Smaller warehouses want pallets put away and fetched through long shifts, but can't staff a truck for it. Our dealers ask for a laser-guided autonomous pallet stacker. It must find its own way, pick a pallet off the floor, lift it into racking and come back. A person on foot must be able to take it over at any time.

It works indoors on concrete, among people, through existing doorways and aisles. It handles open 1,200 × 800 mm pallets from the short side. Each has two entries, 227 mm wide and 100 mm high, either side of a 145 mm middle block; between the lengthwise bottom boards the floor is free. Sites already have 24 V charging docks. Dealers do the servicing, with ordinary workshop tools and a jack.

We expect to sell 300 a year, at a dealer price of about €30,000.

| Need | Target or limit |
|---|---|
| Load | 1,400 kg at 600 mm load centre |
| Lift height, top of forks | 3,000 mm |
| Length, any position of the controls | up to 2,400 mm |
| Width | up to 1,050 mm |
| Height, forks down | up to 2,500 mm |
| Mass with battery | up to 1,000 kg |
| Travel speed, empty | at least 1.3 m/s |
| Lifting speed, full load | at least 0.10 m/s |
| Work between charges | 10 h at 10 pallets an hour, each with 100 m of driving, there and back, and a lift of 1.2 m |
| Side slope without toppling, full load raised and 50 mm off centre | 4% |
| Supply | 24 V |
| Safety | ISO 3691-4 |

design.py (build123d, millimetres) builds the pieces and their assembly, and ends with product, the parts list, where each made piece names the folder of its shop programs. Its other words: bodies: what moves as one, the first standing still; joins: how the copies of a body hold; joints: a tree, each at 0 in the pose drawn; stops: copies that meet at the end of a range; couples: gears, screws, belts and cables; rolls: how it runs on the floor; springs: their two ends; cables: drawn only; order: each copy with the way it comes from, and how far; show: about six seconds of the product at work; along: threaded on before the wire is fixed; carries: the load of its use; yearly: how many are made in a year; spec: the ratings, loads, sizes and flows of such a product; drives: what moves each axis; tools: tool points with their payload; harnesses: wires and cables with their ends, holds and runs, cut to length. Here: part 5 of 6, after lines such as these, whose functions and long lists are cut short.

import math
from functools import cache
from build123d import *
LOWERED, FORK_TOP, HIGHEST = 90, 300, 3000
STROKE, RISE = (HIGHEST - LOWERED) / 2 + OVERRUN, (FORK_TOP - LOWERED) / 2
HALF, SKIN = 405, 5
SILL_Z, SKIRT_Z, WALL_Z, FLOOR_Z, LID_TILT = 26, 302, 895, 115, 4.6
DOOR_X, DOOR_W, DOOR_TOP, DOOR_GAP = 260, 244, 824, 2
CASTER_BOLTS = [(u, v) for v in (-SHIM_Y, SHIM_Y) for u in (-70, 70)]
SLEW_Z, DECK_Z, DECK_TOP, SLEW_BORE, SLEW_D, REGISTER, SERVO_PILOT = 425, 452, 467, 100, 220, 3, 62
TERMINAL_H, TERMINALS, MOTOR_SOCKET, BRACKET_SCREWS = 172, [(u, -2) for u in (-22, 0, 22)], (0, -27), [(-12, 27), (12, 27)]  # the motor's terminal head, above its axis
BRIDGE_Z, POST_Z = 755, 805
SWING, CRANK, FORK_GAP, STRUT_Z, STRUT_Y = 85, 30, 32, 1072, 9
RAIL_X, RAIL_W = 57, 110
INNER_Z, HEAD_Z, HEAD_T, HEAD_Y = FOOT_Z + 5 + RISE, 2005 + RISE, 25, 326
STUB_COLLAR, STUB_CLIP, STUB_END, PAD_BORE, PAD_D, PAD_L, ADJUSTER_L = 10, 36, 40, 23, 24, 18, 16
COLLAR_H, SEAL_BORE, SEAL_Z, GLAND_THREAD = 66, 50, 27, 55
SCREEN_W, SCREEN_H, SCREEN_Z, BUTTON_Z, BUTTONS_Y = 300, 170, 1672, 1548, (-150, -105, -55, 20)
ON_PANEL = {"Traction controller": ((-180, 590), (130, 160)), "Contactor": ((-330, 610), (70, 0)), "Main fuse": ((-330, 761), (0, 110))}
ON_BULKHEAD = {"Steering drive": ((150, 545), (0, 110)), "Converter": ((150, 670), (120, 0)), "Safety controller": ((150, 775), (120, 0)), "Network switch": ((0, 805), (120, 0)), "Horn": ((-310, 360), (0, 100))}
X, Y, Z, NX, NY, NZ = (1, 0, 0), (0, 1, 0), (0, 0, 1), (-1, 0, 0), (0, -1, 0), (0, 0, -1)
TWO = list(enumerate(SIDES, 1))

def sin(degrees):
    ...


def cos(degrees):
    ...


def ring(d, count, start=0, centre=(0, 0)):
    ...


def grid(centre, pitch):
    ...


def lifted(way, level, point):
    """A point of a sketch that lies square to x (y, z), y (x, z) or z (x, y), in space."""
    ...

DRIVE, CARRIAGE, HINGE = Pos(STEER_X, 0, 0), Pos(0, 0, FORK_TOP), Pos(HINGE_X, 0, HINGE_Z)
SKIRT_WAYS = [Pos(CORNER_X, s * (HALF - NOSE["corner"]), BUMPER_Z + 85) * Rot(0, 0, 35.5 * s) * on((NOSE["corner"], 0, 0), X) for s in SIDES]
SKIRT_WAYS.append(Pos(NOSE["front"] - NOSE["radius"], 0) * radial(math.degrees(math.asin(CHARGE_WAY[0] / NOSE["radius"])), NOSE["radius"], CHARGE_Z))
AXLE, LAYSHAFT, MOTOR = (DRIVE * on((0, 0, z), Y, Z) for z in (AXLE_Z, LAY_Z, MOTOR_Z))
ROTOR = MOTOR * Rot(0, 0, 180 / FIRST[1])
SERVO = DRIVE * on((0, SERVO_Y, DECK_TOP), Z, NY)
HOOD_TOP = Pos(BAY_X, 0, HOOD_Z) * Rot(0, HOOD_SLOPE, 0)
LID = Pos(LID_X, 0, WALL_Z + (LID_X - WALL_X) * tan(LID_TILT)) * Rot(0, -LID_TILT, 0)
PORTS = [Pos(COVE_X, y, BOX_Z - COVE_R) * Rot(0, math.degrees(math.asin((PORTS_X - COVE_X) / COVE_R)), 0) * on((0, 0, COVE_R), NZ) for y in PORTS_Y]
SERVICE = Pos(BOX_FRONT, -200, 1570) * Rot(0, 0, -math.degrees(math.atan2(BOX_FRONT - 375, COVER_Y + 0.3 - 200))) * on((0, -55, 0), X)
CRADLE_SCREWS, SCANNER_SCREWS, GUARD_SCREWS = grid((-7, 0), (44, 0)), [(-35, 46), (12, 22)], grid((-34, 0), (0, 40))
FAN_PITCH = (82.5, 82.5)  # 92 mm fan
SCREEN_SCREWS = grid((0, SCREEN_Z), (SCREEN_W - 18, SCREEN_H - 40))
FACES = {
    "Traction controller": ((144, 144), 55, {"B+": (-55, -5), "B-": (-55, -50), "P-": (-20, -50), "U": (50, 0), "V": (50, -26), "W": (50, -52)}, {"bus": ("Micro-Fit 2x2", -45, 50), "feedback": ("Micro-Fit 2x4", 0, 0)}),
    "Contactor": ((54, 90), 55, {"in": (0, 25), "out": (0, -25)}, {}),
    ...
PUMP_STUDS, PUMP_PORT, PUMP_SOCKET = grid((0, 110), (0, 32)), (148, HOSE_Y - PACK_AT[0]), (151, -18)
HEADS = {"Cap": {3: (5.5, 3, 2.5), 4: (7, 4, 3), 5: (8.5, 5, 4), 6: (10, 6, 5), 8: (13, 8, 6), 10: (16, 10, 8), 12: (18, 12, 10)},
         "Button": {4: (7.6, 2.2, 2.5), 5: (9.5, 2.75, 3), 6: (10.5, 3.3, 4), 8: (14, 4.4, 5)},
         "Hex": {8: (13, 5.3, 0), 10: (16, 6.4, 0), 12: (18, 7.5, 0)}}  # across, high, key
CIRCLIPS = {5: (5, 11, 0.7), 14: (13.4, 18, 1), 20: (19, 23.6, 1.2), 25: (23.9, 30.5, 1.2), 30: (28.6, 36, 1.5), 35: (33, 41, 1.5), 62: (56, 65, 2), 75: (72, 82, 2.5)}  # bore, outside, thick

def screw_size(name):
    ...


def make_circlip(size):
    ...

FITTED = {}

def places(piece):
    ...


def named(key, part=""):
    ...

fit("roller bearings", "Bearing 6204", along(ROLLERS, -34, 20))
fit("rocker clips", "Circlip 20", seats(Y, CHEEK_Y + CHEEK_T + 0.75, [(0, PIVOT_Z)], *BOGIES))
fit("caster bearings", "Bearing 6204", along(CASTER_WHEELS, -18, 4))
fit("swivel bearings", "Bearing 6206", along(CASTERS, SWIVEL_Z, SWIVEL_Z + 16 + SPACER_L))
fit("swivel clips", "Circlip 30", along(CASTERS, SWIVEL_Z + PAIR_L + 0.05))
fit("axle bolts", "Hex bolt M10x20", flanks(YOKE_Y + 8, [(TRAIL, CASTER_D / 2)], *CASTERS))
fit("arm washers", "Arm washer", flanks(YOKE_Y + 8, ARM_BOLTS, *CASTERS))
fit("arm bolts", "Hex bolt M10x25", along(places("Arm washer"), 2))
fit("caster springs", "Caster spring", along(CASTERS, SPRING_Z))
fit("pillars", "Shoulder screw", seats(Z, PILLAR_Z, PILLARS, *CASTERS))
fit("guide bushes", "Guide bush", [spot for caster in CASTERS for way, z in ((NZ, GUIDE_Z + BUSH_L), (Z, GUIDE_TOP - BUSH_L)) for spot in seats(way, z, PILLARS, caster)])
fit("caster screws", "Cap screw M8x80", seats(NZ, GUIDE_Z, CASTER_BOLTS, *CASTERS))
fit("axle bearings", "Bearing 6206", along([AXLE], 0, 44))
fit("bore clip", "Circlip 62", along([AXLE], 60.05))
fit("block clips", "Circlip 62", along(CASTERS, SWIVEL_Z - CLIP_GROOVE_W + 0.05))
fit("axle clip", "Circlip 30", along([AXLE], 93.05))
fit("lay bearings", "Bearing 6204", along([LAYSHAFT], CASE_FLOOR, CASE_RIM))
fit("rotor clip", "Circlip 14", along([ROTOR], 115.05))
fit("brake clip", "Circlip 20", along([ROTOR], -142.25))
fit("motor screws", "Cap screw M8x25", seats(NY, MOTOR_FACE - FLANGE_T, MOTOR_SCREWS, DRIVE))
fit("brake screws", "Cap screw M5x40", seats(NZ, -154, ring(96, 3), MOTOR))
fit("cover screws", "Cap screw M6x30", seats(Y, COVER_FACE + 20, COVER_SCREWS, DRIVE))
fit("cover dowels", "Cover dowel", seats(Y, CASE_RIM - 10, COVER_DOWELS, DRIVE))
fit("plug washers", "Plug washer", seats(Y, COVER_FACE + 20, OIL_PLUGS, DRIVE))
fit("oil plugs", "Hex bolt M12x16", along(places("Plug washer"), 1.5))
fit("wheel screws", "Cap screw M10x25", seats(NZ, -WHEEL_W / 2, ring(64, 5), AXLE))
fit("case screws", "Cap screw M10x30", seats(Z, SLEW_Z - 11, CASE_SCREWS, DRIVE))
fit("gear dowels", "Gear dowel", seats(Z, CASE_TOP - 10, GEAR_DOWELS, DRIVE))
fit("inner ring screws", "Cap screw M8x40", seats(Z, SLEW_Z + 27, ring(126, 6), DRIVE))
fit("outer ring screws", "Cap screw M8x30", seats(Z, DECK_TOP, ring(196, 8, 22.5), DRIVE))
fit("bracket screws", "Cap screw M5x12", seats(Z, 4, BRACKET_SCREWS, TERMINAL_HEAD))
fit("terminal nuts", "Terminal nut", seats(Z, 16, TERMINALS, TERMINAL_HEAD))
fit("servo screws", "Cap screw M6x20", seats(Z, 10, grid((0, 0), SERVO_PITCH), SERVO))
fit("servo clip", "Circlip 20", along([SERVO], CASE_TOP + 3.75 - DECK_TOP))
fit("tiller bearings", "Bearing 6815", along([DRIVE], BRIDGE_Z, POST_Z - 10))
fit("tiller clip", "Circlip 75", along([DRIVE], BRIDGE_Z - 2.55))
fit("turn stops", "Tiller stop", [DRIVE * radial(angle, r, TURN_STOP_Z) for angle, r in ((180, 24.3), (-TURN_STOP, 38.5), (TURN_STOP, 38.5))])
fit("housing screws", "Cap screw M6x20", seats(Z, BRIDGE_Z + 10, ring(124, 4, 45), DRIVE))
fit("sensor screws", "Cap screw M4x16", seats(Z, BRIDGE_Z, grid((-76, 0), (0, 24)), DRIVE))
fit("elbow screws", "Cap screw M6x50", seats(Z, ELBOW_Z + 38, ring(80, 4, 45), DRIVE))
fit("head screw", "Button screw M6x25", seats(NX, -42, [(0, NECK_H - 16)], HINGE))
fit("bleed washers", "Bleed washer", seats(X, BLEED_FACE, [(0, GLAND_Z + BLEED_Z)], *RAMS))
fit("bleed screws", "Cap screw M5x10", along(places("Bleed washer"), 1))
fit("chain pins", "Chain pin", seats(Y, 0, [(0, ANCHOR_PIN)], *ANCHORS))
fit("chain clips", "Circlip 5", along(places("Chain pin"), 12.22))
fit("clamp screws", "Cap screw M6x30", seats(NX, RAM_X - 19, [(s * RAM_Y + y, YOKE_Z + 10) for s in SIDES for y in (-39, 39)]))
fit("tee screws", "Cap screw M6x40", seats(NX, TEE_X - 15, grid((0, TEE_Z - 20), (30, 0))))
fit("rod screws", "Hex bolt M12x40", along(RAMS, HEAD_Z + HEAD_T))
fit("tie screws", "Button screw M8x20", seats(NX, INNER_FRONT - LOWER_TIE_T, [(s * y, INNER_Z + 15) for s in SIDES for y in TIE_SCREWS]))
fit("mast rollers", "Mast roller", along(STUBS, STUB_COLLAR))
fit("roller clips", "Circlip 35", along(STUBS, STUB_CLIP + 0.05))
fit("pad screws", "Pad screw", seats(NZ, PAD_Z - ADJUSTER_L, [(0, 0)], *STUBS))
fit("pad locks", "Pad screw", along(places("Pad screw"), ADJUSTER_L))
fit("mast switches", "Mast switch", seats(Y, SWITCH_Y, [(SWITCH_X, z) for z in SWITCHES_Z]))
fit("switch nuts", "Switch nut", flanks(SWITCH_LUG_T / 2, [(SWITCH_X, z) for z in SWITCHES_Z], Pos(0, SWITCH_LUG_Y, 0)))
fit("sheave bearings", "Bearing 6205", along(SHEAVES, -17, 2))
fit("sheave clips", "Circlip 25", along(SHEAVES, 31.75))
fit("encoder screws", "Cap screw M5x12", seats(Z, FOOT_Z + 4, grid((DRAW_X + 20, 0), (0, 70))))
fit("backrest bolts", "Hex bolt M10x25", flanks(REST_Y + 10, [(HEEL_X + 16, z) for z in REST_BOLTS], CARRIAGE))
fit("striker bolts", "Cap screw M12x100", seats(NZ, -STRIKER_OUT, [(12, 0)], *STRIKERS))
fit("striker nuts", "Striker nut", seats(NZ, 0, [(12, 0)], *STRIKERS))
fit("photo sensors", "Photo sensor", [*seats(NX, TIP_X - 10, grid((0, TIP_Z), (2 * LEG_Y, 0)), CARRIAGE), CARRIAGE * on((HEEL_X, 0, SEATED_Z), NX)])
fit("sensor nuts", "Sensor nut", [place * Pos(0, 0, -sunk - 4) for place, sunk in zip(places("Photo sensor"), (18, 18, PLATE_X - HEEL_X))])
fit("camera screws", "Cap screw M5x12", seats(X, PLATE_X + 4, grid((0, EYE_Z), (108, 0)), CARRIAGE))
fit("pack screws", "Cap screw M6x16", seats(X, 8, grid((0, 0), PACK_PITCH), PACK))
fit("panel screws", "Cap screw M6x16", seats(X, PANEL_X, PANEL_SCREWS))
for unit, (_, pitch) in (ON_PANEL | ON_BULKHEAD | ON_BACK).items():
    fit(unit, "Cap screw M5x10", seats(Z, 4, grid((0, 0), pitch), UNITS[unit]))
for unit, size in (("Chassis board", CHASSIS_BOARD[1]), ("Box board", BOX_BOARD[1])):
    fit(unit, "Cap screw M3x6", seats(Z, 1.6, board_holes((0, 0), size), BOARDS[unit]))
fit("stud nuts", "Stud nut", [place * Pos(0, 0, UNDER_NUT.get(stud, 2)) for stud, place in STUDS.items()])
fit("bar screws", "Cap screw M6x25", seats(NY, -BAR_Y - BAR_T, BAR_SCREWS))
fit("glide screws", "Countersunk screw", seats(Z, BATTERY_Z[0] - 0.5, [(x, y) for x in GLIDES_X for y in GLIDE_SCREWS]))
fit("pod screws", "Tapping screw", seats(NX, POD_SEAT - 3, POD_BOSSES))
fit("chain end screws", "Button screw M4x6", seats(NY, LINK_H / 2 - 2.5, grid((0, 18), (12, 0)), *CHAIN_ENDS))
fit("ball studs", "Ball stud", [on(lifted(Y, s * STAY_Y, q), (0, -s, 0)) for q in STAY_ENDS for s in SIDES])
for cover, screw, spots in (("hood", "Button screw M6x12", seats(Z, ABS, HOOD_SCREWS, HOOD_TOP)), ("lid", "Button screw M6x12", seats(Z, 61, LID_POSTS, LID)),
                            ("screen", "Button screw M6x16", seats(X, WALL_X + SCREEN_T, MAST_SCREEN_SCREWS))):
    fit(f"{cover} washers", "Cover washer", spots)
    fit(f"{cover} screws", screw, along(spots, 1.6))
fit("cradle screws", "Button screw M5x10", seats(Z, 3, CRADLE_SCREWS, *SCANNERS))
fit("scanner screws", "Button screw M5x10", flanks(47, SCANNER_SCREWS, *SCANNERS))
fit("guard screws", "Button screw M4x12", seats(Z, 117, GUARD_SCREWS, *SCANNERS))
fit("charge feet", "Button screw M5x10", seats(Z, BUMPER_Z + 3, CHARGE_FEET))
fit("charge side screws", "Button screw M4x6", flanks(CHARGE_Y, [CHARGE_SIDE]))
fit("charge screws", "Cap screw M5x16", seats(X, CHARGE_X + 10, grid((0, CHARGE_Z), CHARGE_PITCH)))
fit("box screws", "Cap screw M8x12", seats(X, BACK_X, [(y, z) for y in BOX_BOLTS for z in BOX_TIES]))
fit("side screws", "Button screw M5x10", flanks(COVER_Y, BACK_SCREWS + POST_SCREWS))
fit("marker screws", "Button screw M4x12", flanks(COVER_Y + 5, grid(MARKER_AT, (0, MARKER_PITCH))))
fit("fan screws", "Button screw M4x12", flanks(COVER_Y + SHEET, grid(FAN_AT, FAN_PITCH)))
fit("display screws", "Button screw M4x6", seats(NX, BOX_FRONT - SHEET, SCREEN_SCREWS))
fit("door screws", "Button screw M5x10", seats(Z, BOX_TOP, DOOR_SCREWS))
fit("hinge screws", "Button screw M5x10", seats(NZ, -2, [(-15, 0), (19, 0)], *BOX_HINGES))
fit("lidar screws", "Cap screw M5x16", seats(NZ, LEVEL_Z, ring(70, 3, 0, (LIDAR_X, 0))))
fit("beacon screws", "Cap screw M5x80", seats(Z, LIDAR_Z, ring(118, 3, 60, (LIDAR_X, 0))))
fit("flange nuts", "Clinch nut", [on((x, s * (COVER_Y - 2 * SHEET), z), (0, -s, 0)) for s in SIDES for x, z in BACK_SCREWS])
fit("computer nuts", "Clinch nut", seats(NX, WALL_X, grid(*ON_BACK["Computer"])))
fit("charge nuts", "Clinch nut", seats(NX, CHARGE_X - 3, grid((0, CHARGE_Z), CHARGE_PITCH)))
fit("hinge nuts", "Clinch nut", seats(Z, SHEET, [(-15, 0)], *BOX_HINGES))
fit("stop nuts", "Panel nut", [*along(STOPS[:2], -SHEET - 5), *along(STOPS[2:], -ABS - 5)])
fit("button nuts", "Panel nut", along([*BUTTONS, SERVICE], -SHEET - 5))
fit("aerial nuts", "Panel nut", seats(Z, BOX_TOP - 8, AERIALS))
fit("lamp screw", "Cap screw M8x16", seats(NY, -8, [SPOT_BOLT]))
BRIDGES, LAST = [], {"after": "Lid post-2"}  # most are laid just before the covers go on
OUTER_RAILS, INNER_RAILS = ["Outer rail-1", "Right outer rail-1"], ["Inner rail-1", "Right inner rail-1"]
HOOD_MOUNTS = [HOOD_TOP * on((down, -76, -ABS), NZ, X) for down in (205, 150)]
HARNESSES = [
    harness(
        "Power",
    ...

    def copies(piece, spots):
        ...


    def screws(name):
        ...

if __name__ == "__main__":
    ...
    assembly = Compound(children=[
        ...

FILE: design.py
        *copies(make_circlip(75), places("Circlip 75")),  # Circlip 75
        *screws("Button screw M4x6"),  # Button screw M4x6
        *screws("Button screw M4x12"),  # Button screw M4x12
        *screws("Button screw M5x10"),  # Button screw M5x10
        *screws("Button screw M6x12"),  # Button screw M6x12
        *screws("Button screw M6x16"),  # Button screw M6x16
        *screws("Button screw M6x25"),  # Button screw M6x25
        *screws("Button screw M8x20"),  # Button screw M8x20
        *screws("Cap screw M3x6"),  # Cap screw M3x6
        *screws("Cap screw M4x16"),  # Cap screw M4x16
        *screws("Cap screw M5x10"),  # Cap screw M5x10
        *screws("Cap screw M5x12"),  # Cap screw M5x12
        *screws("Cap screw M5x16"),  # Cap screw M5x16
        *screws("Cap screw M5x40"),  # Cap screw M5x40
        *screws("Cap screw M5x80"),  # Cap screw M5x80
        *screws("Cap screw M6x16"),  # Cap screw M6x16
        *screws("Cap screw M6x20"),  # Cap screw M6x20
        *screws("Cap screw M6x25"),  # Cap screw M6x25
        *screws("Cap screw M6x30"),  # Cap screw M6x30
        *screws("Cap screw M6x40"),  # Cap screw M6x40
        *screws("Cap screw M6x50"),  # Cap screw M6x50
        *screws("Cap screw M8x12"),  # Cap screw M8x12
        *screws("Cap screw M8x16"),  # Cap screw M8x16
        *screws("Cap screw M8x25"),  # Cap screw M8x25
        *screws("Cap screw M8x30"),  # Cap screw M8x30
        *screws("Cap screw M8x40"),  # Cap screw M8x40
        *screws("Cap screw M8x80"),  # Cap screw M8x80
        *screws("Cap screw M10x25"),  # Cap screw M10x25
        *screws("Cap screw M10x30"),  # Cap screw M10x30
        *screws("Cap screw M12x100"),  # Cap screw M12x100
        *screws("Hex bolt M10x20"),  # Hex bolt M10x20
        *screws("Hex bolt M10x25"),  # Hex bolt M10x25
        *screws("Hex bolt M12x16"),  # Hex bolt M12x16
        *screws("Hex bolt M12x40"),  # Hex bolt M12x40
    ])


# The product

S235, S355, DC01, C45, GEAR_STEEL, ALLOY = "mild steel S235", "structural steel S355", "steel DC01", "steel C45", "case-hardening steel 16MnCr5", "aluminium 6061-T6"
GREY, BLUE, DARK, TILLER, ZINC = "#a9a9ab paint", "#86c5ea paint", "#38393c paint", "#47484b paint", "zinc steel"
MADE = {
    (S235, GREY): "Left side, Right side, Mast cheek, Front wall, Bulkhead, Battery floor, Battery ledge, Battery guide, Battery stop, Battery lug, Tie bridge, Rocker stop, Skirt, Bumper deck, Bumper band, Caster mount, Caster web, Lead bracket, Switch lug, Hood stay, Screen lug, Drive deck, Deck web, Tiller bridge, Bridge web, Hood bracket, Cable rail, Lid bar, Door keeper, Battery door, Door tongue, Scanner cradle, Caster arm, Marker pad, Chain trough, Trough stay, Cable arm, Stay lug, Box post, Box roof, Door rib, Lidar column, Column cap, Lamp arm",
    (S355, GREY): "Leg, Mast block, Leg end, Leg cheek, Outer rail, Right outer rail, Mast foot, Mount tie, Plain tie, Box tie, Anchor tie, Anchor yoke, Caster crown, Caster spindle",
    (S355, DARK): "Mast lug, Striker stop, Inner rail, Right inner rail, Head plate, Head stud, Lower tie, Roller stub, Sheave lug, Fork, Fork nose, Fork doubler, Fork conduit, Tip plate, Carriage plate, Roller plate, Chain shelf, Heel rib, Rib packer, Heel bar, Heel strap, Edge bar, Striker block, Chain arm, Backrest post, Backrest rail, Backrest sill, Backrest slat, Ram base, Ram barrel, Ram collar, Ram clamp",
    (S355, "chrome"): "Ram rod",
    (S355, "steel"): "Rod foot, Rod cap, Bearing spacer, Swivel spacer",
    (S355, ZINC): "Rocker, Caster spacer, Tee block, Roller hub, Wheel hub",
    (S235, ZINC): "Oil pipe, Wear shim, Battery bar",
    (S235, "black paint"): "Charge housing",
    (DC01, GREY): "Left cover, Right cover, Box back, Box belly, Box door",
    (DC01, TILLER): "Fan grille",
    (C45, ZINC): "Rocker pin, Roller axle, Caster axle, Hinge pin, Sheave, Sheave pin",
    ("alloy steel 42CrMo4", ZINC): "Chain anchor",
    ("alloy steel 42CrMo4", "steel"): "Wheel shaft, Steering gear, Steering pinion",
    (GEAR_STEEL, "steel"): "Wheel gear, Layshaft, Lay gear, Motor pinion",
    ("cast iron", DARK): "Gear case",
    ("cast iron", "cast iron"): "Ram gland",
    (ALLOY, "aluminium"): "Gear cover, Caster block, Caster guide, Caster hub, Tiller housing, Electrical plate, Lidar plate, Scanner guard",
    (ALLOY, TILLER): "Tiller post, Tiller elbow, Tiller neck, Hinge cap",
    ("ABS", BLUE): "Hood, Battery lid, Fascia, Camera pod",
    ("ABS", "#a9a9ab plastic"): "Top deck",
    ("acetal (POM)", "white plastic"): "Side pad, Glide strip",
    ("TPU", "#5b5556 plastic"): "Roller tyre, Caster tyre",  # polyurethane of 92 Shore A
    ("rubber", "#5b5556 rubber"): "Drive tyre",  # a thermoset polyurethane rubber, as 15 mm is too thick for TPU
    ("rubber NBR", "black rubber"): "Cover gasket, Motor gasket",  # NBR-bound fibre sheet
    ("PC", "clear"): "Mast screen",
    ("copper", "copper"): "Busbar",
    ("FR4", "green plastic"): "Chassis board, Box board",
}


def thread(d, pitch, way, start, end, points=((0, 0),), male=False):
    return [{"male": male, "d": d, "pitch": pitch, "from": lifted(way, start, q), "to": lifted(way, end, q)} for q in points]


def bought(what, finish, grams, material="steel", threads=None, **more):
    return {"bought": what, "finish": finish, "grams": grams, "material": material, **({"threads": threads} if threads else {}), **more}


def studs_of(unit):
    _, depth, studs, _ = FACES[unit]
    return thread(8, 1.25, Z, depth, depth + 16, studs.values(), True)


TRACTION = "three-phase traction motor 24 V 1.5 kW 3100 rpm with safety encoder, shaft seal, square flange, keyed tail shaft and terminal head"
GEARMOTOR = "steering servo motor 24 V 400 W with 60:1 planetary gearbox and absolute encoder"
SLEWING = "sealed four-point slewing ball bearing 100 x 220 x 30"
POWER_PACK = "hydraulic power pack 24 V 3 kW, 13 L/min idle and 9 L/min at 120 bar, with relay, check, 160 bar relief and proportional lowering valves and 6 L tank"
SCANNER, LIDAR, SPOT = "laser safety scanner 24 V 5 W, 270 degrees, PL d, with system and Ethernet leads", "navigation lidar 24 V 10 W, 360 degrees", "LED floor spot lamp 24 V 8 W"
CHARGER, BRAKE = "charging contact plate 24 V 100 A with leads", "spring-applied disc brake 24 V 25 W, 16 N m"
PIECES = {name: {"folder": name.lower().replace(" ", "_"), "material": material, "finish": finish} for (material, finish), names in MADE.items() for name in names.split(", ")}
PIECES["Ram collar"]["threads"] = thread(GLAND_THREAD, 1.5, Z, COLLAR_H, 45)
PIECES["Ram gland"]["threads"] = thread(GLAND_THREAD, 1.5, Z, COLLAR_H - 4, 46, male=True)
PIECES |= {
    "Traction motor": bought(TRACTION, "black paint", 9500, "aluminium", thread(5, 0.8, Z, -120, -108, ring(96, 3)) + thread(5, 0.8, X, TERMINAL_H, TERMINAL_H - 11, BRACKET_SCREWS)
                             + thread(6, 1, X, TERMINAL_H + 14, TERMINAL_H + 25, TERMINALS, True)),
    "Traction rotor": bought(TRACTION, "steel", 4300),
    "Brake": bought(BRAKE, ZINC, 1650),
    "Brake disc": bought(BRAKE, "steel", 250),
    "Slewing inner ring": bought(SLEWING, "steel", 2400),
    "Slewing outer ring": bought(SLEWING, "steel", 3400, threads=thread(8, 1.25, Z, 30, 3, ring(196, 8, 22.5))),
    "Steering servo": bought(GEARMOTOR, "black paint", 3800, "aluminium"),
    "Servo shaft": bought(GEARMOTOR, "steel", 450),
    "Power pack": bought(POWER_PACK, "black paint", 13000, threads=thread(8, 1.25, X, 165, 181, PUMP_STUDS, True)),
    "Oil tank": bought(POWER_PACK, "#e4dfc8 plastic", 5400, "HDPE"),
    "Battery": bought("lithium iron phosphate battery 24 V 180 Ah with BMS protection, thermistors, on-off switch and a switched, fused charging port", DARK, 58000),
    "Traction controller": bought("AC motor controller 24 V 250 A peak, CANopen Safety, with enable input, brake output, 200 A low-side pump output and battery current limit", "black plastic", 1700, "aluminium", studs_of("Traction controller")),
    "Contactor": bought("main contactor 24 V 250 A, coil 12 W, with mirror contact", "#c9b48a plastic", 700, "bakelite", studs_of("Contactor")),
    "Main fuse": bought("fuse block 24 V: 175 A main fuse, 20 A steering fuse, 10 A control fuse", "black plastic", 220, "bakelite", studs_of("Main fuse")),
    "Steering drive": bought("servo drive 24 V 50 A peak, CANopen Safety, with safe torque off", "aluminium", 550, "aluminium"),
    "Converter": bought("isolated DC converter 24 V to 24 V 240 W", "aluminium", 480, "aluminium"),
    "Network switch": bought("Ethernet switch 24 V 4 W, four ports with PoE", "#2d4f7c paint", 300, "aluminium"),
    "Safety controller": bought("safety controller 24 V 6 W, PL e, CANopen Safety, with test-pulse outputs, two scanner ports, two mast switch inputs and two force-guided relay outputs 6 A", "#e8c51c plastic", 350, "PC"),
    "Computer": bought("navigation controller 24 V 30 W with Wi-Fi, CAN, Ethernet and a PoE camera port (IEEE 802.3af)", DARK, 1500, "aluminium"),
    "Horn": bought("horn 24 V 20 W", "black paint", 260),
    "Height encoder": bought("draw-wire encoder 24 V 1 W, 3.5 m, CAN", "aluminium", 520, "aluminium"),
    "Wire end": bought("swivelling M4 end stud, supplied on the draw wire", "stainless steel", 3, threads=thread(4, 0.7, Z, 0, -6, male=True)),
    "Mast switch": bought("inductive safety switch M12 24 V 0.5 W, PL d, range 4 mm, two OSSD outputs, with lead", "nickel", 70, "brass", thread(12, 1, Z, 0, -58, male=True)),
    "Pallet camera": bought("time-of-flight pallet camera 940 nm, PoE 6 W", "black paint", 260, "aluminium"),
    "Obstacle camera": bought("3D obstacle camera, PoE 3 W", "black paint", 70, "aluminium"),
    "Photo sensor": bought("photoelectric sensor M18 24 V 0.5 W", "nickel", 60, "brass", thread(18, 1, Z, 0, -40, male=True)),
    "Tiller sensor": bought("read head of a ring encoder 24 V 1 W, CAN", "black plastic", 40, "aluminium", thread(4, 0.7, Z, 0, -10, grid((-76, 0), (0, 24)))),
    "Encoder ring": bought("magnetic encoder ring 75 x 86 x 10", "blackened steel", 90),
    "Tiller head": bought("tiller head 24 V 1 W, CAN, with throttle, lift keys, tilt switch and belly button", "#3b3c3f plastic", 1700, "PA6-GF30", thread(6, 1, X, -12.4, 0, [(0, -16)])),
    "Gas spring": bought("gas spring 6/15, stroke 45, 350 N", "black paint", 70),
    "Scanner": bought(SCANNER, "#a9dcf5 paint", 600, "aluminium", thread(5, 0.8, Y, -44, -35, SCANNER_SCREWS) + thread(5, 0.8, Y, 44, 35, SCANNER_SCREWS) + thread(4, 0.7, Z, 112, 103, GUARD_SCREWS)),
    "Scanner window": bought(SCANNER, "#4a4038 plastic", 70, "PC"),
    "Charge pad": bought(CHARGER, "#14260f plastic", 650, "PA6"),
    "Charge contact": bought(CHARGER, "copper", 180, "copper"),
    "Marker lamp": bought("oval LED marker lamp 24 V 2 W", "#f0a012 plastic", 80, "PC"),
    "Stop button": bought("emergency stop switch 22 mm 24 V 6 A, two break contacts", "#d8232f plastic", 60, "PA6", thread(22, 1, Z, 0, -14, male=True)),

    **{name: bought(what, finish, 35, "PA6", thread(22, 1, Z, 0, -14, male=True)) for name, what, finish in (
        ("Reset button", "push button 22 mm 24 V, yellow", "#e6dc7a plastic"), ("Pause button", "push button 22 mm 24 V, red", "#d8232f plastic"), ("Start button", "push button 22 mm 24 V, green", "#2f9a3c plastic"),
        ("Key switch", "key switch 22 mm 24 V", "black plastic"), ("Service socket", "capped Ethernet service socket 22 mm", "black plastic"), ("Aerial", "Wi-Fi puck antenna with lead", "black plastic"))},
    "Display": bought("touch display 11 inch, USB-C, 8 W", "#0b0c0e plastic", 1100, "aluminium", thread(4, 0.7, Z, 0, 5.5, [(y, z - SCREEN_Z) for y, z in SCREEN_SCREWS])),
    "Fan": bought("fan 92 x 25 24 V 2 W", "black plastic", 95, "PBT-GF30", thread(4, 0.7, Z, 0, 25, grid((0, 0), FAN_PITCH))),
    "Beacon": bought("LED ring beacon 24 V 5 W", "#8c807c plastic", 300, "PC"),
    "Lidar": bought(LIDAR, "aluminium", 450, "aluminium", thread(5, 0.8, Z, 0, 9, ring(70, 3))),
    "Lidar window": bought(LIDAR, "#d6e44a plastic", 250, "PC"),
    "Lidar cap": bought(LIDAR, "aluminium", 130, "aluminium"),
    "Spot lamp": bought(SPOT, "black paint", 520, "aluminium"),
    "Spot lens": bought(SPOT, "#70421c plastic", 20, "PC"),
    "Box hinge": bought("strap hinge 54 x 28", ZINC, 30),
    "Door stay": bought("damped gas traction spring 6/19 with ball sockets, stroke 60, 110 N", "black paint", 190),
    "Ball stud": bought("ball stud DIN 71803 C 10, M6", ZINC, 8, threads=thread(6, 1, Z, -11, -17, male=True)),
    **{f"Energy chain {part}": bought("energy chain 26 x 19, pitch 30, radius 55, 64 links", "black plastic", grams, "PA6") for part, grams in (("fixed run", 340), ("bend", 45), ("moving run", 90))},
    "Chain end": bought("end bracket with cable clamp for the energy chain", "black plastic", 8, "PA6"),
    "Pipe fitting": bought("cutting-ring stud fitting 12L, M16 x 1.5, ISO 8434-1", ZINC, 65, threads=thread(16, 1.5, Z, 0, -10, male=True)),
    "Burst valve": bought("hose-burst valve, 15 L/min, in a stud fitting 12L, M16 x 1.5", ZINC, 75, threads=thread(16, 1.5, Z, 0, -10, male=True)),
    "Hose tail": bought("swaged hose tail DN8 with a 12 mm standpipe", ZINC, 60),
    "Oil seal": bought("shaft seal 40 x 52 x 5 NBR", "black rubber", 9, "rubber NBR"),
    "End cap": bought("gearbox sealing cap VK 30 x 6, NBR on a steel cup", "black rubber", 8, "rubber NBR"),
    "Breather": bought("gearbox breather M16 x 1.5 with splash baffle, filter and sealing ring", "brass", 35, "brass", thread(16, 1.5, Z, 0, -10, male=True)),
    "Rod seal": bought("rod seal 40 x 48 x 6 NBR", "blue rubber", 3, "rubber NBR"),
    "Wiper": bought("wiper 40 x 48 x 4/7 NBR", "blue rubber", 3, "rubber NBR"),
    "O-ring": {"bought": "ORING 46x2.5", "material": "rubber NBR"},
    "Friction ring": {"bought": "ORING 74x3.5", "material": "rubber NBR"},
    "Back-up ring": bought("split back-up ring 46 x 50 x 1.4", "white plastic", 1, "PTFE", flexible=True),
    "Guide ring": bought("guide strip 9.7 x 1.5, bronze-filled PTFE, 134 long", "#6b5a3c plastic", 6, "PTFE", flexible=True),
    "Guide bush": bought("wrapped PTFE-lined dry bush ISO 3547 16 x 18 x 15", "steel", 6),
    "Roller shim": bought("shim ring DIN 988 20 x 28 x 1.5", "steel", 3.5),
    "Wheel key": bought("parallel key DIN 6885 A 8 x 7 x 32", "steel", 13),
    "Servo key": bought("parallel key DIN 6885 A 6 x 6 x 32", "steel", 9),
    "Gear key": bought("parallel key DIN 6885 A 6 x 6 x 16", "steel", 4),
    "Rotor key": bought("parallel key DIN 6885 A 5 x 5 x 14", "steel", 3),
    "Cover washer": bought("large washer ISO 7093 6.4 x 18 x 1.6", ZINC, 2.8),
    "Plug washer": bought("copper washer DIN 7603 A 12 x 18 x 1.5", "copper", 1.8, "copper"),
    "Bleed washer": bought("copper washer DIN 7603 A 5 x 9 x 1", "copper", 0.4, "copper"),
    "Pad screw": bought("flat-point set screw DIN 913 M16 x 1.5 x 16", "blackened steel", 18, threads=thread(16, 1.5, Z, 0, -ADJUSTER_L, male=True)),
    "Steering stop": bought("hardened dowel pin ISO 8734 12 m6 x 40", "steel", 35),
    "Tiller stop": bought("hardened dowel pin ISO 8734 12 m6 x 20", "steel", 17),
    "Strut pin": bought("dowel pin ISO 8735 8 m6 x 80 with extractor thread", "steel", 30),
    "Chain pin": bought("hardened anchor pin for a leaf chain BL534", "blackened steel", 7),
    "Shoulder screw": bought("shoulder screw ISO 7379 16 x 100", "blackened steel", 210, threads=thread(12, 1.75, Z, 0, -18, male=True)),
    "Caster spring": bought("compression spring 9 x 47, ground, free length 64, 184 N/mm", ZINC, 340, "spring steel"),
    "Shim": bought("support washer DIN 988 25 x 35 x 2", "steel", 7),
    "Lid post": bought("hexagon spacer M6 x 70", ZINC, 78, threads=thread(6, 1, Z, 0, -8, male=True) + thread(6, 1, Z, 70, 58)),
    "Board spacer": bought("hexagon spacer M3 x 8", "brass", 2, "brass", thread(3, 0.5, Z, 0, -6, male=True) + thread(3, 0.5, Z, 8, 2)),
    "Blanking plug": bought("blind grommet for a 20 mm hole", "black rubber", 3, "rubber EPDM"),
    **{f"{where} grommet": bought(f"grommet for a 40 mm hole in {wall} mm", "black rubber", 6, "rubber EPDM") for where, wall in (("Bulkhead", 6), ("Wall", 5), ("Box", 2))},
    "Lead grommet": bought("grommet for a 20 mm hole in 2 to 3 mm", "black rubber", 1.5, "rubber EPDM"),
    "Skirt grommet": bought("grommet for a 24 mm hole in 5 to 6.4 mm", "black rubber", 2.5, "rubber EPDM"),
    "Charge grommet": bought("grommet for a 24 mm hole in 5 mm", "black rubber", 2.3, "rubber EPDM"),
    "Tie mount": bought("self-adhesive cable tie mount 20 x 20", "black plastic", 1.2, "PA6"),
    "Sensor nut": bought("lock nut M18 x 1", "nickel", 8, "brass", thread(18, 1, Z, 0, 4)),
    "Switch nut": bought("lock nut M12 x 1", "nickel", 4, "brass", thread(12, 1, Z, 0, 4)),
    "Panel nut": bought("panel nut M22 x 1", "black plastic", 2, "PA6", thread(22, 1, Z, 0, 5)),
    **{name: {"bought": what} for name, what in (
        ("Magnet", "MAGNET 12x5"), ("Cover dowel", "ISO2338 5x20"), ("Gear dowel", "ISO2338 6x20"), ("Arm washer", "ISO7089 M10"), ("Countersunk screw", "ISO10642 M5x10"), ("Tapping screw", "TAPPING 3.5x13"),
        ("Battery buffer", "FOOT 25x6"), ("Terminal nut", "ISO4032 M6"), ("Anchor nut", "ISO4032 M16"), ("Striker nut", "ISO4032 M12"), ("Stud nut", "ISO4032 M8"), ("Clinch nut", "CLINCH M5"), ("Standoff", "STANDOFF M3x10"))},
    **{f"Circlip {size}": bought(f"circlip DIN {472 if size == 62 else 6799 if size == 5 else 471} {size} x {t}", "blackened steel", round(0.006 * t * (outside ** 2 - bore ** 2), 1), "spring steel", flexible=True) for size, (bore, outside, t) in CIRCLIPS.items()},
    **{f"Bearing {size} {part}": {"bought": f"BEARING {size}"} for size in (6204, 6205) for part in ("inner", "outer")},
    **{f"{name} {part}": bought(what, "steel", round(grams * share)) for name, what, grams in (("Bearing 6206", "sealed ball bearing 6206, 30 x 62 x 16", 200), ("Bearing 6815", "sealed ball bearing 6815, 75 x 95 x 10", 150), ("Mast roller", "hardened mast roller bearing 35 x 77.5 x 36, inner ring 26 wide", 850)) for part, share in (("inner", 0.3), ("outer", 0.7))},
    **{name: {"bought": {"Cap": "ISO4762 ", "Button": "ISO7380 ", "Hex": "ISO4017 "}[name.split()[0]] + name.split()[-1]} for name, _ in FITTED.values() if name.split()[0] in HEADS},
}


def c(*names):
    """Copies by name: "Leg" is Leg-1, "Leg-2" itself, "Leg-1..4" four of them."""
    out = []
    for name in names:
        if not isinstance(name, str):
            out += name
        elif name[0] == "@" or not name[-1].isdigit():
            out.append(name if name[0] == "@" else name + "-1")
        else:
            piece, _, numbers = name.rpartition("-")
            first, _, last = numbers.partition("..")
            out += [f"{piece}-{k}" for k in range(int(first), int(last or first) + 1)]
    return out


def nth(piece, k, each):
    """The copies of the k-th of several like sub-assemblies; piece is a name or a list of copies."""
    return c(f"{piece}-{each * (k - 1) + 1}..{each * k}") if isinstance(piece, str) else piece[each * (k - 1):each * k]


def inner(key):
    return named(key, " inner")


def outer(key):
    return named(key, " outer")


JOINS = []


def join(kind, these, *those):
    JOINS.extend([a, b, kind] for a in c(these) for b in c(*those))


def put(names, way=None, travel=300, **joins):
    """A step of the order; each further word joins its copies to others."""
    for kind, others in joins.items():
        join(kind, names, others)
    return {"put": c(names), **({"from": [round(v, 5) for v in way], "travel": travel} if way else {})}


def out_of(spot):
    return tuple(Plane(spot).z_dir)


def screw_in(key, k=1, each=None, turn=1, **joins):
    """Steps for a set of standard parts, each along its own axis."""
    sets = {}
    for name, spot in nth(list(zip(named(key), FITTED[key][1])), k, each or len(named(key))):
        sets.setdefault(tuple(round(turn * v, 5) + 0 for v in out_of(spot)), []).append(name)
    piece = FITTED[key][0]
    return [put(names, way, screw_size(piece)[1] + 30 if piece.split()[0] in HEADS else 50, **joins) for way, names in sets.items()]


def bearing(key, k, way, travel=60, shaft=None, seat=None):
    rings = [inner(key)[k - 1], outer(key)[k - 1]]
    for ring_, other in zip(rings, (shaft, seat)):
        if other:
            join("press", ring_, other)
    return put(rings, way, travel)


def clip(key, k, way, travel=30, **joins):
    return put(named(key)[k - 1], way, travel, **joins)


def bridge(*hosts):
    """Steps for the tie bridges on those pieces."""
    return [put(f"Tie bridge-{k}", out_of(place), 25, weld=host) for k, (host, place) in enumerate(BRIDGES, 1) if host in c(*hosts)]


def group(name, *steps):
    return {"group": name, "steps": list(steps)}


def wheel(name, key, k, axle, hub, tread, spacer):
    return group(name, put(hub), put(tread, Y, 80, overmould=hub), bearing(key, 2 * k - 1, NY, 60, axle, hub), put(axle, Y, 100), bearing(key, 2 * k, Y, 60, axle, hub),
                 put(f"{spacer}-{2 * k - 1}", NY, 30), put(f"{spacer}-{2 * k}", Y, 30))


def side_pad(n, s):
    return put(f"Side pad-{n}", (0, s, 0), press=f"Roller stub-{n}"), *screw_in("pad screws", n, 1), *screw_in("pad locks", n, 1)


def anchor(k):
    return group(f"anchor {k}", put(f"Chain anchor-{k}"), put(f"Anchor nut-{2 * k}", NZ), put(f"Chain pin-{k}", NY, 40), clip("chain clips", k, X, snap=f"Chain pin-{k}")), put(f"@anchor {k}", Z, 70), put(f"Anchor nut-{2 * k - 1}", NZ, 50)


SIDE_PLATES, MAST_COVERS = c("Left side", "Right side"), c("Left cover", "Right cover")
TIES = c("Mount tie", "Plain tie-1..2", "Anchor tie", "Box tie")
# Screws in metal go in with medium threadlocker, save those of covers, terminals, plugs and bleeders.
ORDER = [
    # Chassis and outer mast, MAG welded
    put("Bulkhead"),
    put("Leg-1..2", NX, weld="Bulkhead"),
    *(step for k, _ in TWO for step in (put(f"Leg end-{k}", NX, weld=f"Leg-{k}"), put(nth("Leg cheek", k, 2), NX, weld=f"Leg end-{k}"))),
    *(put(f"Rocker stop-{k}", Z, weld=nth("Leg cheek", k, 2)) for k, _ in TWO),
    put("Battery ledge", NX, weld="Bulkhead"),
    put("Battery floor", NX, weld="Bulkhead"),
    put("Battery guide-1..2", Z, weld="Battery floor"),
    put("Front wall", Z, 900, weld=c("Leg-1..2", "Battery floor")),
    put("Battery stop-1..2", Y, weld=c("Front wall", "Bulkhead")), put("Battery lug-1", NY, weld="Front wall"), put("Battery lug-2", NY, weld="Bulkhead"),
    *(put(f"Mast block-{k}", (0, s, 0), weld=c(f"Leg-{k}", "Front wall")) for k, s in TWO),
    group("outer mast", put("Mast foot", weld=c("Leg-1..2", "Mast block-1..2", "Front wall")), put(OUTER_RAILS, Z, weld="Mast foot"),
          *(put(name, X, weld=OUTER_RAILS + c("Front wall") * (name in TIES[:2])) for name in TIES),
          put("Switch lug-1", NX, weld="Mount tie"), put(c("Switch lug-2", "Anchor yoke"), NX, weld="Anchor tie"),
          *(put(f"Trough stay-{k}", NX, weld=TIES[k]) for k in (1, 2, 3)), put("Chain trough", NX, weld="Trough stay-1..3"),
          *(put(c(f"Striker stop-{k}", f"Mast lug-{k}", nth("Marker pad", k, 2), nth("Screen lug", k, 3)), (0, s, 0), weld=OUTER_RAILS[k - 1]) for k, s in TWO),
          *(put(f"Cable arm-{k}", X, weld=f"Screen lug-{3 * k - 1}") for k, _ in TWO)),
    put("@outer mast", Z, 1500),
    put("Lid bar-1..2", Z, weld=c("Front wall", "Bulkhead")),
    put(c("Deck web-1..2", "Bridge web-1..2", "Hood bracket-1..2", "Caster mount-1..2", "Cable arm-3"), X, weld="Bulkhead"),
    *(put(f"Caster web-{k}", X, weld=c("Bulkhead", f"Caster mount-{k}")) for k, _ in TWO),
    put("Cable rail", NY, 700, weld="Hood bracket-1..2"),
    put("Drive deck", X, 400, weld=c("Bulkhead", "Deck web-1..2")),
    put("Tiller bridge", X, weld=c("Bulkhead", "Bridge web-1..2")),
    *(step for k, s in TWO for step in (
        group(f"side {k}", put(SIDE_PLATES[k - 1], weld=c("Front wall", "Bulkhead", f"Caster mount-{k}", f"Mast lug-{k}")), put(f"Door keeper-{k}", (0, -s, 0), weld=SIDE_PLATES[k - 1])),
        put(f"@side {k}", (0, s, 0)), put(f"Mast cheek-{k}", (0, s, 0), weld=c(SIDE_PLATES[k - 1], OUTER_RAILS[k - 1], f"Mast lug-{k}", "Mast foot")))),
    put("Skirt", X, weld=SIDE_PLATES), put("Hood stay-1..3", Z, weld="Skirt"),
    group("bumper", put("Bumper deck", weld="Skirt"), put("Bumper band", NZ, weld="Bumper deck")),
    put("@bumper", X),
    *bridge("Bulkhead", "Left side", "Drive deck", "Deck web-1..2", "Bridge web-2", "Tiller bridge", "Cable arm-1..3", "Skirt", "Front wall", TIES),
    put("Glide strip-1..2", NY, 800), *screw_in("glide screws"),
    *(put(nth("Magnet", k, 2), (0, s, 0), glue=f"Door keeper-{k}", magnet=f"Battery door-{k}") for k, s in TWO),
    put("Steering stop-2..3", Z, 50, press="Drive deck"),
    put("Bulkhead grommet-1..4", X, 30, snap="Bulkhead"),
    put("Wall grommet-1..3", NX, 30, snap="Front wall"),
    *(put(name, out_of(way), 30, snap="Skirt") for name, way in zip(c("Skirt grommet-1..2", "Charge grommet"), SKIRT_WAYS)),
    put("Chain end-1", NY, 40), *screw_in("chain end screws", 1, 2),
    # Load rollers and casters
    *(wheel(f"roller {k}", "roller bearings", k, f"Roller axle-{k}", f"Roller hub-{k}", f"Roller tyre-{k}", "Roller shim") for k in range(1, 5)),
    *(step for k, s in TWO for step in (
        group(f"tandem {k}", put(f"Rocker-{2 * k - 1}", press=nth("Roller axle", k, 2)), put(f"@roller {2 * k - 1}", Y), put(f"@roller {2 * k}", Y), put(f"Rocker-{2 * k}", Y, press=nth("Roller axle", k, 2))),
        put(f"@tandem {k}", NZ, 100), put(f"Rocker pin-{k}", NY, 140), clip("rocker clips", k, Y, snap=f"Rocker pin-{k}"),
        wheel(f"caster wheel {k}", "caster bearings", k, f"Caster axle-{k}", f"Caster hub-{k}", f"Caster tyre-{k}", "Caster spacer"),
        group(f"swivel {k}", put(f"Caster block-{k}"), bearing("swivel bearings", 2 * k, NZ, 80, f"Caster spindle-{k}", f"Caster block-{k}"), put(c(f"Bearing spacer-{k + 1}", f"Swivel spacer-{k}"), NZ),
              bearing("swivel bearings", 2 * k - 1, NZ, 80, f"Caster spindle-{k}", f"Caster block-{k}"), clip("block clips", k, NZ)),
        group(f"guide {k}", put(f"Caster guide-{k}"), *screw_in("guide bushes", k, 4, press=f"Caster guide-{k}")),
        group(f"caster {k}", put(f"Caster crown-{k}"), put(f"Caster spindle-{k}", Z, weld=f"Caster crown-{k}"),
              put(f"Caster arm-{2 * k - 1}", NY), put(f"@caster wheel {k}", Y), put(f"Caster arm-{2 * k}", Y), *screw_in("axle bolts", k, 2), *screw_in("arm washers", k, 4), *screw_in("arm bolts", k, 4),
              put(f"@swivel {k}", Z), clip("swivel clips", k, Z), put(f"Caster spring-{k}", Z), put(f"@guide {k}", Z), put(nth("Shoulder screw", k, 2), Z), *(put(nth("Wear shim", n, 2), Z) for n in (2 * k - 1, 2 * k))),
        put(f"@caster {k}", NZ), *({"put": [name], "path": [[0, 0, -85], [math.copysign(16, u), math.copysign(4, v), 0], [0, 0, -220]]} for name, (u, v) in zip(nth(named("caster screws"), k, 4), CASTER_BOLTS)))),
    # Drive and steering
    group("motor", put(c("Traction motor", "Traction rotor")), put("Rotor key", tuple(Plane(ROTOR).x_dir), 20), put("Motor pinion", Y), clip("rotor clip", 1, Y),
          put("Gear key-3", tuple(Plane(ROTOR).x_dir), 20), put(c("Brake", "Brake disc"), NY), clip("brake clip", 1, NY), *screw_in("brake screws")),
    group("layshaft", put("Layshaft"), put("Gear key-1", Z), put("Gear key-2", NZ), put("Lay gear", Y), bearing("lay bearings", 2, Y, shaft="Layshaft", seat="Gear cover")),
    group("drive wheel", put("Wheel hub"), put("Drive tyre", Y, overmould="Wheel hub")),
    group("drive unit", put("Gear case"), put("Oil seal", NY, press="Gear case"),
          bearing("axle bearings", 1, Y, 130, "Wheel shaft", "Gear case"), put("Bearing spacer", Y), bearing("axle bearings", 2, Y, 130, "Wheel shaft", "Gear case"), clip("bore clip", 1, Y, 70),
          bearing("lay bearings", 1, Y, 80, "Layshaft", "Gear case"),
          put("Wheel shaft", NY), *({"put": [f"Wheel key-{k}"], "path": [[0, 0, -6 * s], [0, 70, 0]]} for k, s in TWO), put("Wheel gear", Y), clip("axle clip", 1, Y),
          # A sleeve anvil, 28 by 21, stands in the case's back bore under the rear bearing's inner ring while layshaft and cover are pressed home; the end cap then shuts the bore, flush.
          put("@layshaft", Y), *screw_in("cover dowels", press="Gear case"), put("Cover gasket", Y), put("Gear cover", Y), *screw_in("cover screws"), *screw_in("plug washers"), *screw_in("oil plugs"), put("Breather", Y, 40),
          put("End cap", NY, 30, press="Gear case"), put("Motor gasket", NY), put("@motor", NY), *screw_in("motor screws"), put("@drive wheel", NY), *screw_in("wheel screws"),
          *screw_in("gear dowels", press="Gear case"), put("Steering gear", Z), *screw_in("case screws"), put("Steering stop-1", Z, press="Steering gear"),
          put(c("Slewing inner ring", "Slewing outer ring"), Z), *screw_in("inner ring screws")),
    put("@drive unit", NZ, 480), *screw_in("outer ring screws"),
    group("lead bracket", put("Lead bracket"), *(STEERED_BRIDGES := bridge("Lead bracket"))), put("@lead bracket", Z, 60), *screw_in("bracket screws"),
    # Power pack and electrics
    {"put": c("Power pack", "Oil tank"), "path": [[0, 0, 25], [420, 0, 0]]}, *screw_in("pack screws"),
    group("electrical plate", put("Electrical plate"), *(step for unit in ON_PANEL for step in (put(unit, X), *screw_in(unit))), put("Board spacer-1..6", X), put("Chassis board", X), *screw_in("Chassis board"), put("Busbar-1..2", X)),
    put("@electrical plate", X, 420), *screw_in("panel screws"),
    *(step for unit in ON_BULKHEAD for step in (put(unit, X, 420), *screw_in(unit))),
    group("servo", put(c("Steering servo", "Servo shaft")), put("Servo key", NY), put("Steering pinion", NZ), clip("servo clip", 1, NZ)),
    put("@servo", Z), *screw_in("servo screws"),
    # Tiller
    put("Tiller sensor", NZ, 60), *screw_in("sensor screws"),
    group("tiller housing", put("Tiller housing"), put("Friction ring", NZ, 30), bearing("tiller bearings", 1, NZ, 40, "Tiller post", "Tiller housing"), bearing("tiller bearings", 2, Z, 40, "Tiller post", "Tiller housing")),
    group("tiller arm", put("Tiller elbow"), put("Gas spring", X), put("Strut pin-1", Y, press="Tiller elbow"), put("Tiller neck", Z), put("Hinge pin", NY, press="Tiller elbow"), put("Strut pin-2", Y, press="Tiller neck"),
          *(put(f"Hinge cap-{k}", (0, s, 0), glue="Tiller elbow") for k, s in TWO), put("Tiller head", Z), *screw_in("head screw")),
    group("tiller", put("Tiller post"), put("@tiller housing", NZ), clip("tiller clip", 1, NZ), put("Encoder ring", NZ, glue="Tiller post"),
          *(step for k, host in enumerate(("Tiller post", "Tiller housing", "Tiller housing"), 1) for step in screw_in("turn stops", k, 1, press=host))),
    put("@tiller", Z), *screw_in("housing screws"), put("@tiller arm", Z), *screw_in("elbow screws"),
    # Rams
    *(step for k, s in TWO for step in (
        group(f"rod {k}", put(f"Ram rod-{k}"), put(f"Rod foot-{k}", NZ, weld=f"Ram rod-{k}"), put(f"Rod cap-{k}", Z, weld=f"Ram rod-{k}"), put(f"Guide ring-{k}", NZ, 30)),
        group(f"gland {k}", put(f"Ram gland-{k}"), put(f"Back-up ring-{k}", NZ, 40), put(f"O-ring-{k}", NZ, 40), put(f"Rod seal-{k}", Z, 30), put(f"Wiper-{k}", Z, 20), *screw_in("bleed washers", k, 1), *screw_in("bleed screws", k, 1)),
        group(f"ram {k}", put(f"Ram barrel-{k}"), put(f"Ram base-{k}", NZ, weld=f"Ram barrel-{k}"), put(f"Ram collar-{k}", Z, weld=f"Ram barrel-{k}"), put(f"@rod {k}", Z, 1500), put(f"@gland {k}", Z, 500), put(f"Burst valve-{k}", (0, -s, 0))))),
    group("rams", put("Tee block"), put("Pipe fitting-3", Z), put("Hose tail", Z, crimp="Pipe fitting-3"), *(step for k, s in TWO for step in (put(f"Pipe fitting-{k}", (0, s, 0)), put(f"Oil pipe-{k}", (0, s, 0), crimp=c(f"Burst valve-{k}", f"Pipe fitting-{k}")), put(f"@ram {k}", (0, s, 0))))),
    {"put": ["@rams"], "path": [[0, 0, 24], [-300, 0, 0]]},
    put("Ram clamp-1..2", NX), *screw_in("clamp screws"), *screw_in("tee screws"),
    *(step for k, s in TWO for step in (group(f"mast switch {k}", put(f"Mast switch-{k}"), put(f"Switch nut-{k}", Y, 80)), {"put": [f"@mast switch {k}"], "path": [[0, -46, 0], [0, 0, -60 * s], [0, -75, 0], [-200, 0, 0]]})),
    put("Switch nut-3..4", Y, 30),
    put("Height encoder", NX), *screw_in("encoder screws"),
    # Carriage and inner mast
    *(step for k, s in TWO for step in (
        group(f"fork {k}", put(f"Fork-{k}", weld="Carriage plate"), put(c(f"Tip plate-{k}", f"Fork conduit-{k}"), NZ, weld=f"Fork-{k}"), put(f"Fork nose-{k}", NX, weld=f"Fork-{k}"),
              put(nth("Fork doubler", k, 2), NZ, weld=c(f"Fork-{k}", "Carriage plate"))),
        group(f"sheave {k}", put(f"Sheave-{k}"), bearing("sheave bearings", 2 * k - 1, (0, -s, 0), seat=f"Sheave-{k}"), bearing("sheave bearings", 2 * k, (0, s, 0), seat=f"Sheave-{k}")))),
    group("backrest", put("Backrest rail"), put("Backrest slat-1..6", NZ, weld="Backrest rail"),
          *(step for k, s in TWO for step in (put(f"Backrest sill-{k}", NZ, weld=nth("Backrest slat", k, 3)), put(f"Backrest post-{k}", (0, s, 0), weld=c("Backrest rail", f"Backrest sill-{k}"))))),
    group("carriage", put("Carriage plate"), put(c("Heel rib-1..2", "Chain arm"), X, weld="Carriage plate"), put("Chain shelf", X, weld=c("Carriage plate", "Heel rib-1..2")), put("Roller plate-1..2", X, weld=c("Carriage plate", "Chain shelf")),
          put("Heel bar", X, weld=c("Carriage plate", "Heel rib-1..2")),
          *(put(name, (0, s, 0), weld=c("Carriage plate", host)) for k, s in TWO for name, host in ((f"Rib packer-{k}", f"Roller plate-{k}"), (f"Heel rib-{k + 2}", f"Rib packer-{k}"))),
          *(put(f"Heel strap-{k}", X, weld=c("Carriage plate", f"Heel rib-{k}", f"Roller plate-{k}")) for k, _ in TWO), *(CARRIAGE_BRIDGES := bridge("Carriage plate")),
          *(step for k, s in TWO for step in (put(f"@fork {k}", NX), put(nth("Roller stub", k + 2, 2), (0, s, 0), weld=f"Roller plate-{k}"), put(f"Edge bar-{k}", (0, s, 0), weld="Carriage plate"), put(f"Striker block-{k}", (0, s, 0), weld=f"Edge bar-{k}"))),
          *(step for k, s in TWO for n in (2 * k + 3, 2 * k + 4) for step in (bearing("mast rollers", n, (0, s, 0), shaft=f"Roller stub-{n}"), clip("roller clips", n, (0, s, 0)), *side_pad(n, s))),
          *(step for k, _ in TWO for step in (group(f"striker {k}", put(named("striker bolts")[k - 1]), put(f"Striker nut-{k}", Z, 40)), put(f"@striker {k}", NZ, 40))),
          put("Photo sensor-1..3", NX), *screw_in("sensor nuts", turn=-1), put("Pallet camera", X), *screw_in("camera screws"), *anchor(3), *anchor(4), put("Chain end-2", Y, 40), *screw_in("chain end screws", 2, 2)),
    group("inner mast", put("Head plate"), put(c("Sheave lug-1..4", "Head stud-1..2"), NZ, weld="Head plate"), put(INNER_RAILS, NZ, weld="Head plate"),
          *(put(nth("Roller stub", k, 2), (0, s, 0), weld=INNER_RAILS[k - 1]) for k, s in TWO),
          *(step for k, s in TWO for n in (2 * k - 1, 2 * k) for step in (bearing("mast rollers", n, (0, s, 0), shaft=f"Roller stub-{n}"), clip("roller clips", n, (0, s, 0)), *side_pad(n, s))),
          *(step for k, s in TWO for step in (put(f"@sheave {k}", NX), put(nth("Shim", k, 2), NX), put(f"Sheave pin-{k}", (0, -s, 0), 75), clip("sheave clips", k, (0, s, 0), snap=f"Sheave pin-{k}"))),
          put("@carriage", NZ, 700), put("Lower tie", NZ), *screw_in("tie screws")),
    put("@inner mast", Z, 1900), *screw_in("rod screws"), *anchor(1), *anchor(2), {"put": c("Wire end"), "path": [[0, 0, -60], [-300, 0, 0]]},
    {"put": c("Energy chain fixed run", "Energy chain bend", "Energy chain moving run"), "in_place": "threaded"},
    put("@backrest", NX), *screw_in("backrest bolts"),
    # Control box
    group("lidar", put("Lidar plate"), put(c("Lidar", "Lidar window", "Lidar cap"), Z), *screw_in("lidar screws")),
    group("box", put("Box back"), *screw_in("flange nuts", press="Box back"), *screw_in("computer nuts", press="Box back"), put("Standoff-1..6", NX, press="Box back"),
          put("Box belly", X, weld="Box back"), *screw_in("hinge nuts", press="Box belly"), put("Box post-1..2", Z, weld="Box belly"), put("Box roof", Z, weld=c("Box back", "Box post-1..2")),
          put("Lidar column", Z, weld="Box roof"), put("Lamp arm", X, weld="Lidar column"), put("Column cap", Z, weld="Lidar column"),
          put("Stay lug-3..4", NZ, 60, weld="Box roof"), *bridge("Box back", "Box belly", "Box roof"), *screw_in("ball studs", 2, 2),
          put("Blanking plug-1..4", out_of(PORTS[0]), 30, snap="Box belly"), put(c("Box grommet-1..2", "Lead grommet-1..2"), X, 30, snap="Box back"), put("Lead grommet-3", Z, 30, snap="Box roof"),
          put("Aerial-1..2", Z), *screw_in("aerial nuts", turn=-1), put(c("Computer", "Box board"), X), *screw_in("Computer"), *screw_in("Box board"),
          put("Beacon", Z), put("@lidar", Z), *screw_in("beacon screws"), put(c("Spot lamp", "Spot lens"), NY), *screw_in("lamp screw")),
    put("@box", X), *screw_in("box screws"),
    put("Mast screen", X, 150), *screw_in("screen washers"), *screw_in("screen screws"),
    # Scanners, charging plate and battery
    put("Scanner cradle-1..2", Z), *screw_in("cradle screws"),
    *(put(c(f"Scanner-{k}", f"Scanner window-{k}"), Z) for k, _ in TWO), *screw_in("scanner screws"), put("Scanner guard-1..2", Z), *screw_in("guard screws"),
    group("charge housing", put("Charge housing"), *screw_in("charge nuts", press="Charge housing"), *screw_in("charge side screws")), put("@charge housing", X), *screw_in("charge feet"), put(c("Charge pad", "Charge contact-1..2"), X), *screw_in("charge screws"),
    put("Battery", NY, 800), group("battery bar", put("Battery bar"), put("Battery buffer-1..2", Y, 20, glue="Battery bar")), put("@battery bar", NY, 60), *screw_in("bar screws"),
    put("Lid post-1..2", out_of(LID)),
    # Most harnesses are laid here
    *screw_in("stud nuts"), *screw_in("terminal nuts"),
    # Covers
    group("box door", put("Box door"), put("Door rib-1..2", NX, weld="Box door"), put("Stay lug-1..2", NX, weld="Door rib-1"), *screw_in("ball studs", 1, 2),
          put("Fascia", X, glue="Box door"), put(c("Display", "Reset button", "Pause button", "Key switch", "Start button"), X), put("Service socket", out_of(SERVICE)),
          *screw_in("display screws"), *screw_in("button nuts", turn=-1)),
    put("@box door", X), *screw_in("door screws"), put("Box hinge-1..2", NZ), *screw_in("hinge screws"),
    *(step for k, s in TWO for step in (
        put(f"Door stay-{k}", snap=c(f"Ball stud-{k}", f"Ball stud-{k + 2}")) | {"path": [[0, -15 * s, 0], [-105, 0, 0], [0, 150 * s, 0]]},
        group(f"mast cover {k}", put(MAST_COVERS[k - 1]), put(c(f"Fan grille-{k}", f"Stop button-{k}"), (0, s, 0)), put(f"Fan-{k}", (0, -s, 0)), *screw_in("fan screws", k, 4), *screw_in("stop nuts", k, 1, -1)),
        put(f"@mast cover {k}", (0, s, 0)), put(f"Marker lamp-{k}", (0, s, 0)))),
    *screw_in("side screws"), *screw_in("marker screws"),
    group("pod", put("Camera pod", glue="Hood"), put("Obstacle camera", NX), *screw_in("pod screws")),
    group("hood", put("Hood"), put("@pod", X), put("Stop button-3", out_of(HOOD_TOP)), *screw_in("stop nuts", 3, 1, -1), put("Tie mount-1..2", out_of(HOOD_MOUNTS[0]), 25, glue="Hood")),
    put("@hood", X, 600), put("Top deck", tuple(-Plane(HOOD_TOP).x_dir), 80), *screw_in("hood washers"), *screw_in("hood screws"),
    put("Battery lid", (sin(10), 0, cos(10))), *screw_in("lid washers"), *screw_in("lid screws"),
    *(step for k, s in TWO for step in (
        group(f"battery door {k}", put(f"Battery door-{k}"), put(f"Door tongue-{k}", (0, -s, 0), weld=f"Battery door-{k}")),
        put(f"@battery door {k}", (0, s * sin(12), cos(12))) | {"turn": {"at": [DOOR_X, s * HALF, FLOOR_Z], "axis": [-s, 0, 0], "angle": 12}})),
]

BODIES, JOINTS = {"chassis": c("Bulkhead")}, []


def joint(name, kind, on_body, at, axis, members, **more):
    BODIES[name] = members
    JOINTS.append({"name": name, "type": kind, "on": on_body, "moves": name, "at": [round(v, 3) for v in at.position], "axis": axis, **more})


def guide_parts(k):
    return c(nth("Roller stub", k, 4), nth("Side pad", k, 4), nth(named("pad screws"), k, 4), nth(named("pad locks"), k, 4), nth(inner("mast rollers"), k, 4), nth(named("roller clips"), k, 4))


ROCK = 3.8
joint("steering", "hinge", "chassis", DRIVE * Pos(0, 0, SLEW_Z + 15), Z, c(
    "Gear case", "Gear cover", "Cover gasket", "Motor gasket", "Bearing spacer", "Oil seal", "End cap", "Breather", "Traction motor", "Lead bracket", STEERED_BRIDGES[0]["put"], "Brake", "Steering gear", "Slewing inner ring", "Steering stop-1", outer("axle bearings"), outer("lay bearings"),
    *map(named, ("bore clip", "motor screws", "brake screws", "cover screws", "cover dowels", "plug washers", "oil plugs", "case screws", "gear dowels", "inner ring screws", "bracket screws", "terminal nuts"))), range=[-90, 90])
joint("traction", "hinge", "steering", AXLE, Y, c("Wheel shaft", "Wheel gear", "Wheel key-1..2", "Wheel hub", "Drive tyre", inner("axle bearings"), named("axle clip"), named("wheel screws")))
joint("layshaft", "hinge", "steering", LAYSHAFT * Pos(0, 0, 90), Y, c("Layshaft", "Lay gear", "Gear key-1..2", inner("lay bearings")))
joint("traction rotor", "hinge", "steering", MOTOR, Y, c("Traction rotor", "Motor pinion", "Rotor key", "Brake disc", "Gear key-3", named("rotor clip"), named("brake clip")))
joint("steering pinion", "hinge", "chassis", SERVO, Z, c("Servo shaft", "Steering pinion", "Servo key", named("servo clip")))

joint("mast", "slide", "chassis", Pos(RAIL_X, 0, INNER_Z), Z, c(
    INNER_RAILS, "Head plate", "Head stud-1..2", "Guide ring-1..2", "Energy chain bend", "Lower tie", "Sheave lug-1..4", "Sheave pin-1..2", "Shim-1..4", "Ram rod-1..2", "Rod foot-1..2", "Rod cap-1..2", guide_parts(1), inner("sheave bearings"),
    *map(named, ("sheave clips", "rod screws", "tie screws"))), range=[-RISE, STROKE - RISE])
joint("carriage", "slide", "mast", Pos(RAIL_X, 0, FORK_TOP), Z, c(
    "Carriage plate", "Fork-1..2", "Fork nose-1..2", "Fork doubler-1..4", "Fork conduit-1..2", "Heel strap-1..2", "Tip plate-1..2", "Photo sensor-1..3", "Roller plate-1..2", "Chain shelf", "Heel rib-1..4", "Rib packer-1..2", "Heel bar", "Edge bar-1..2", "Striker block-1..2",
    "Chain arm", "Chain end-2", "Energy chain moving run", nth(named("chain end screws"), 2, 2), "Backrest post-1..2", "Backrest rail", "Backrest sill-1..2", "Backrest slat-1..6",
    "Pallet camera", "Wire end", "Chain anchor-3..4", "Chain pin-3..4", "Circlip 5-3..4", "Anchor nut-5..8", guide_parts(2), *(step["put"] for step in CARRIAGE_BRIDGES), *map(named, ("backrest bolts", "striker bolts", "striker nuts", "sensor nuts", "camera screws"))), range=[-RISE, STROKE - RISE])
joint("tiller turn", "hinge", "chassis", DRIVE * Pos(0, 0, POST_Z), Z, c(
    "Tiller post", "Tiller stop-1", "Encoder ring", "Tiller elbow", "Hinge pin", "Hinge cap-1..2", "Strut pin-1", "Gas spring", inner("tiller bearings"), named("tiller clip"), named("elbow screws")), range=[-90, 90], holds_by=["Friction ring-1", "Tiller post-1"])
joint("tiller", "hinge", "tiller turn", HINGE, Y, c("Tiller neck", "Tiller head", "Strut pin-2", named("head screw")), range=[0, SWING])
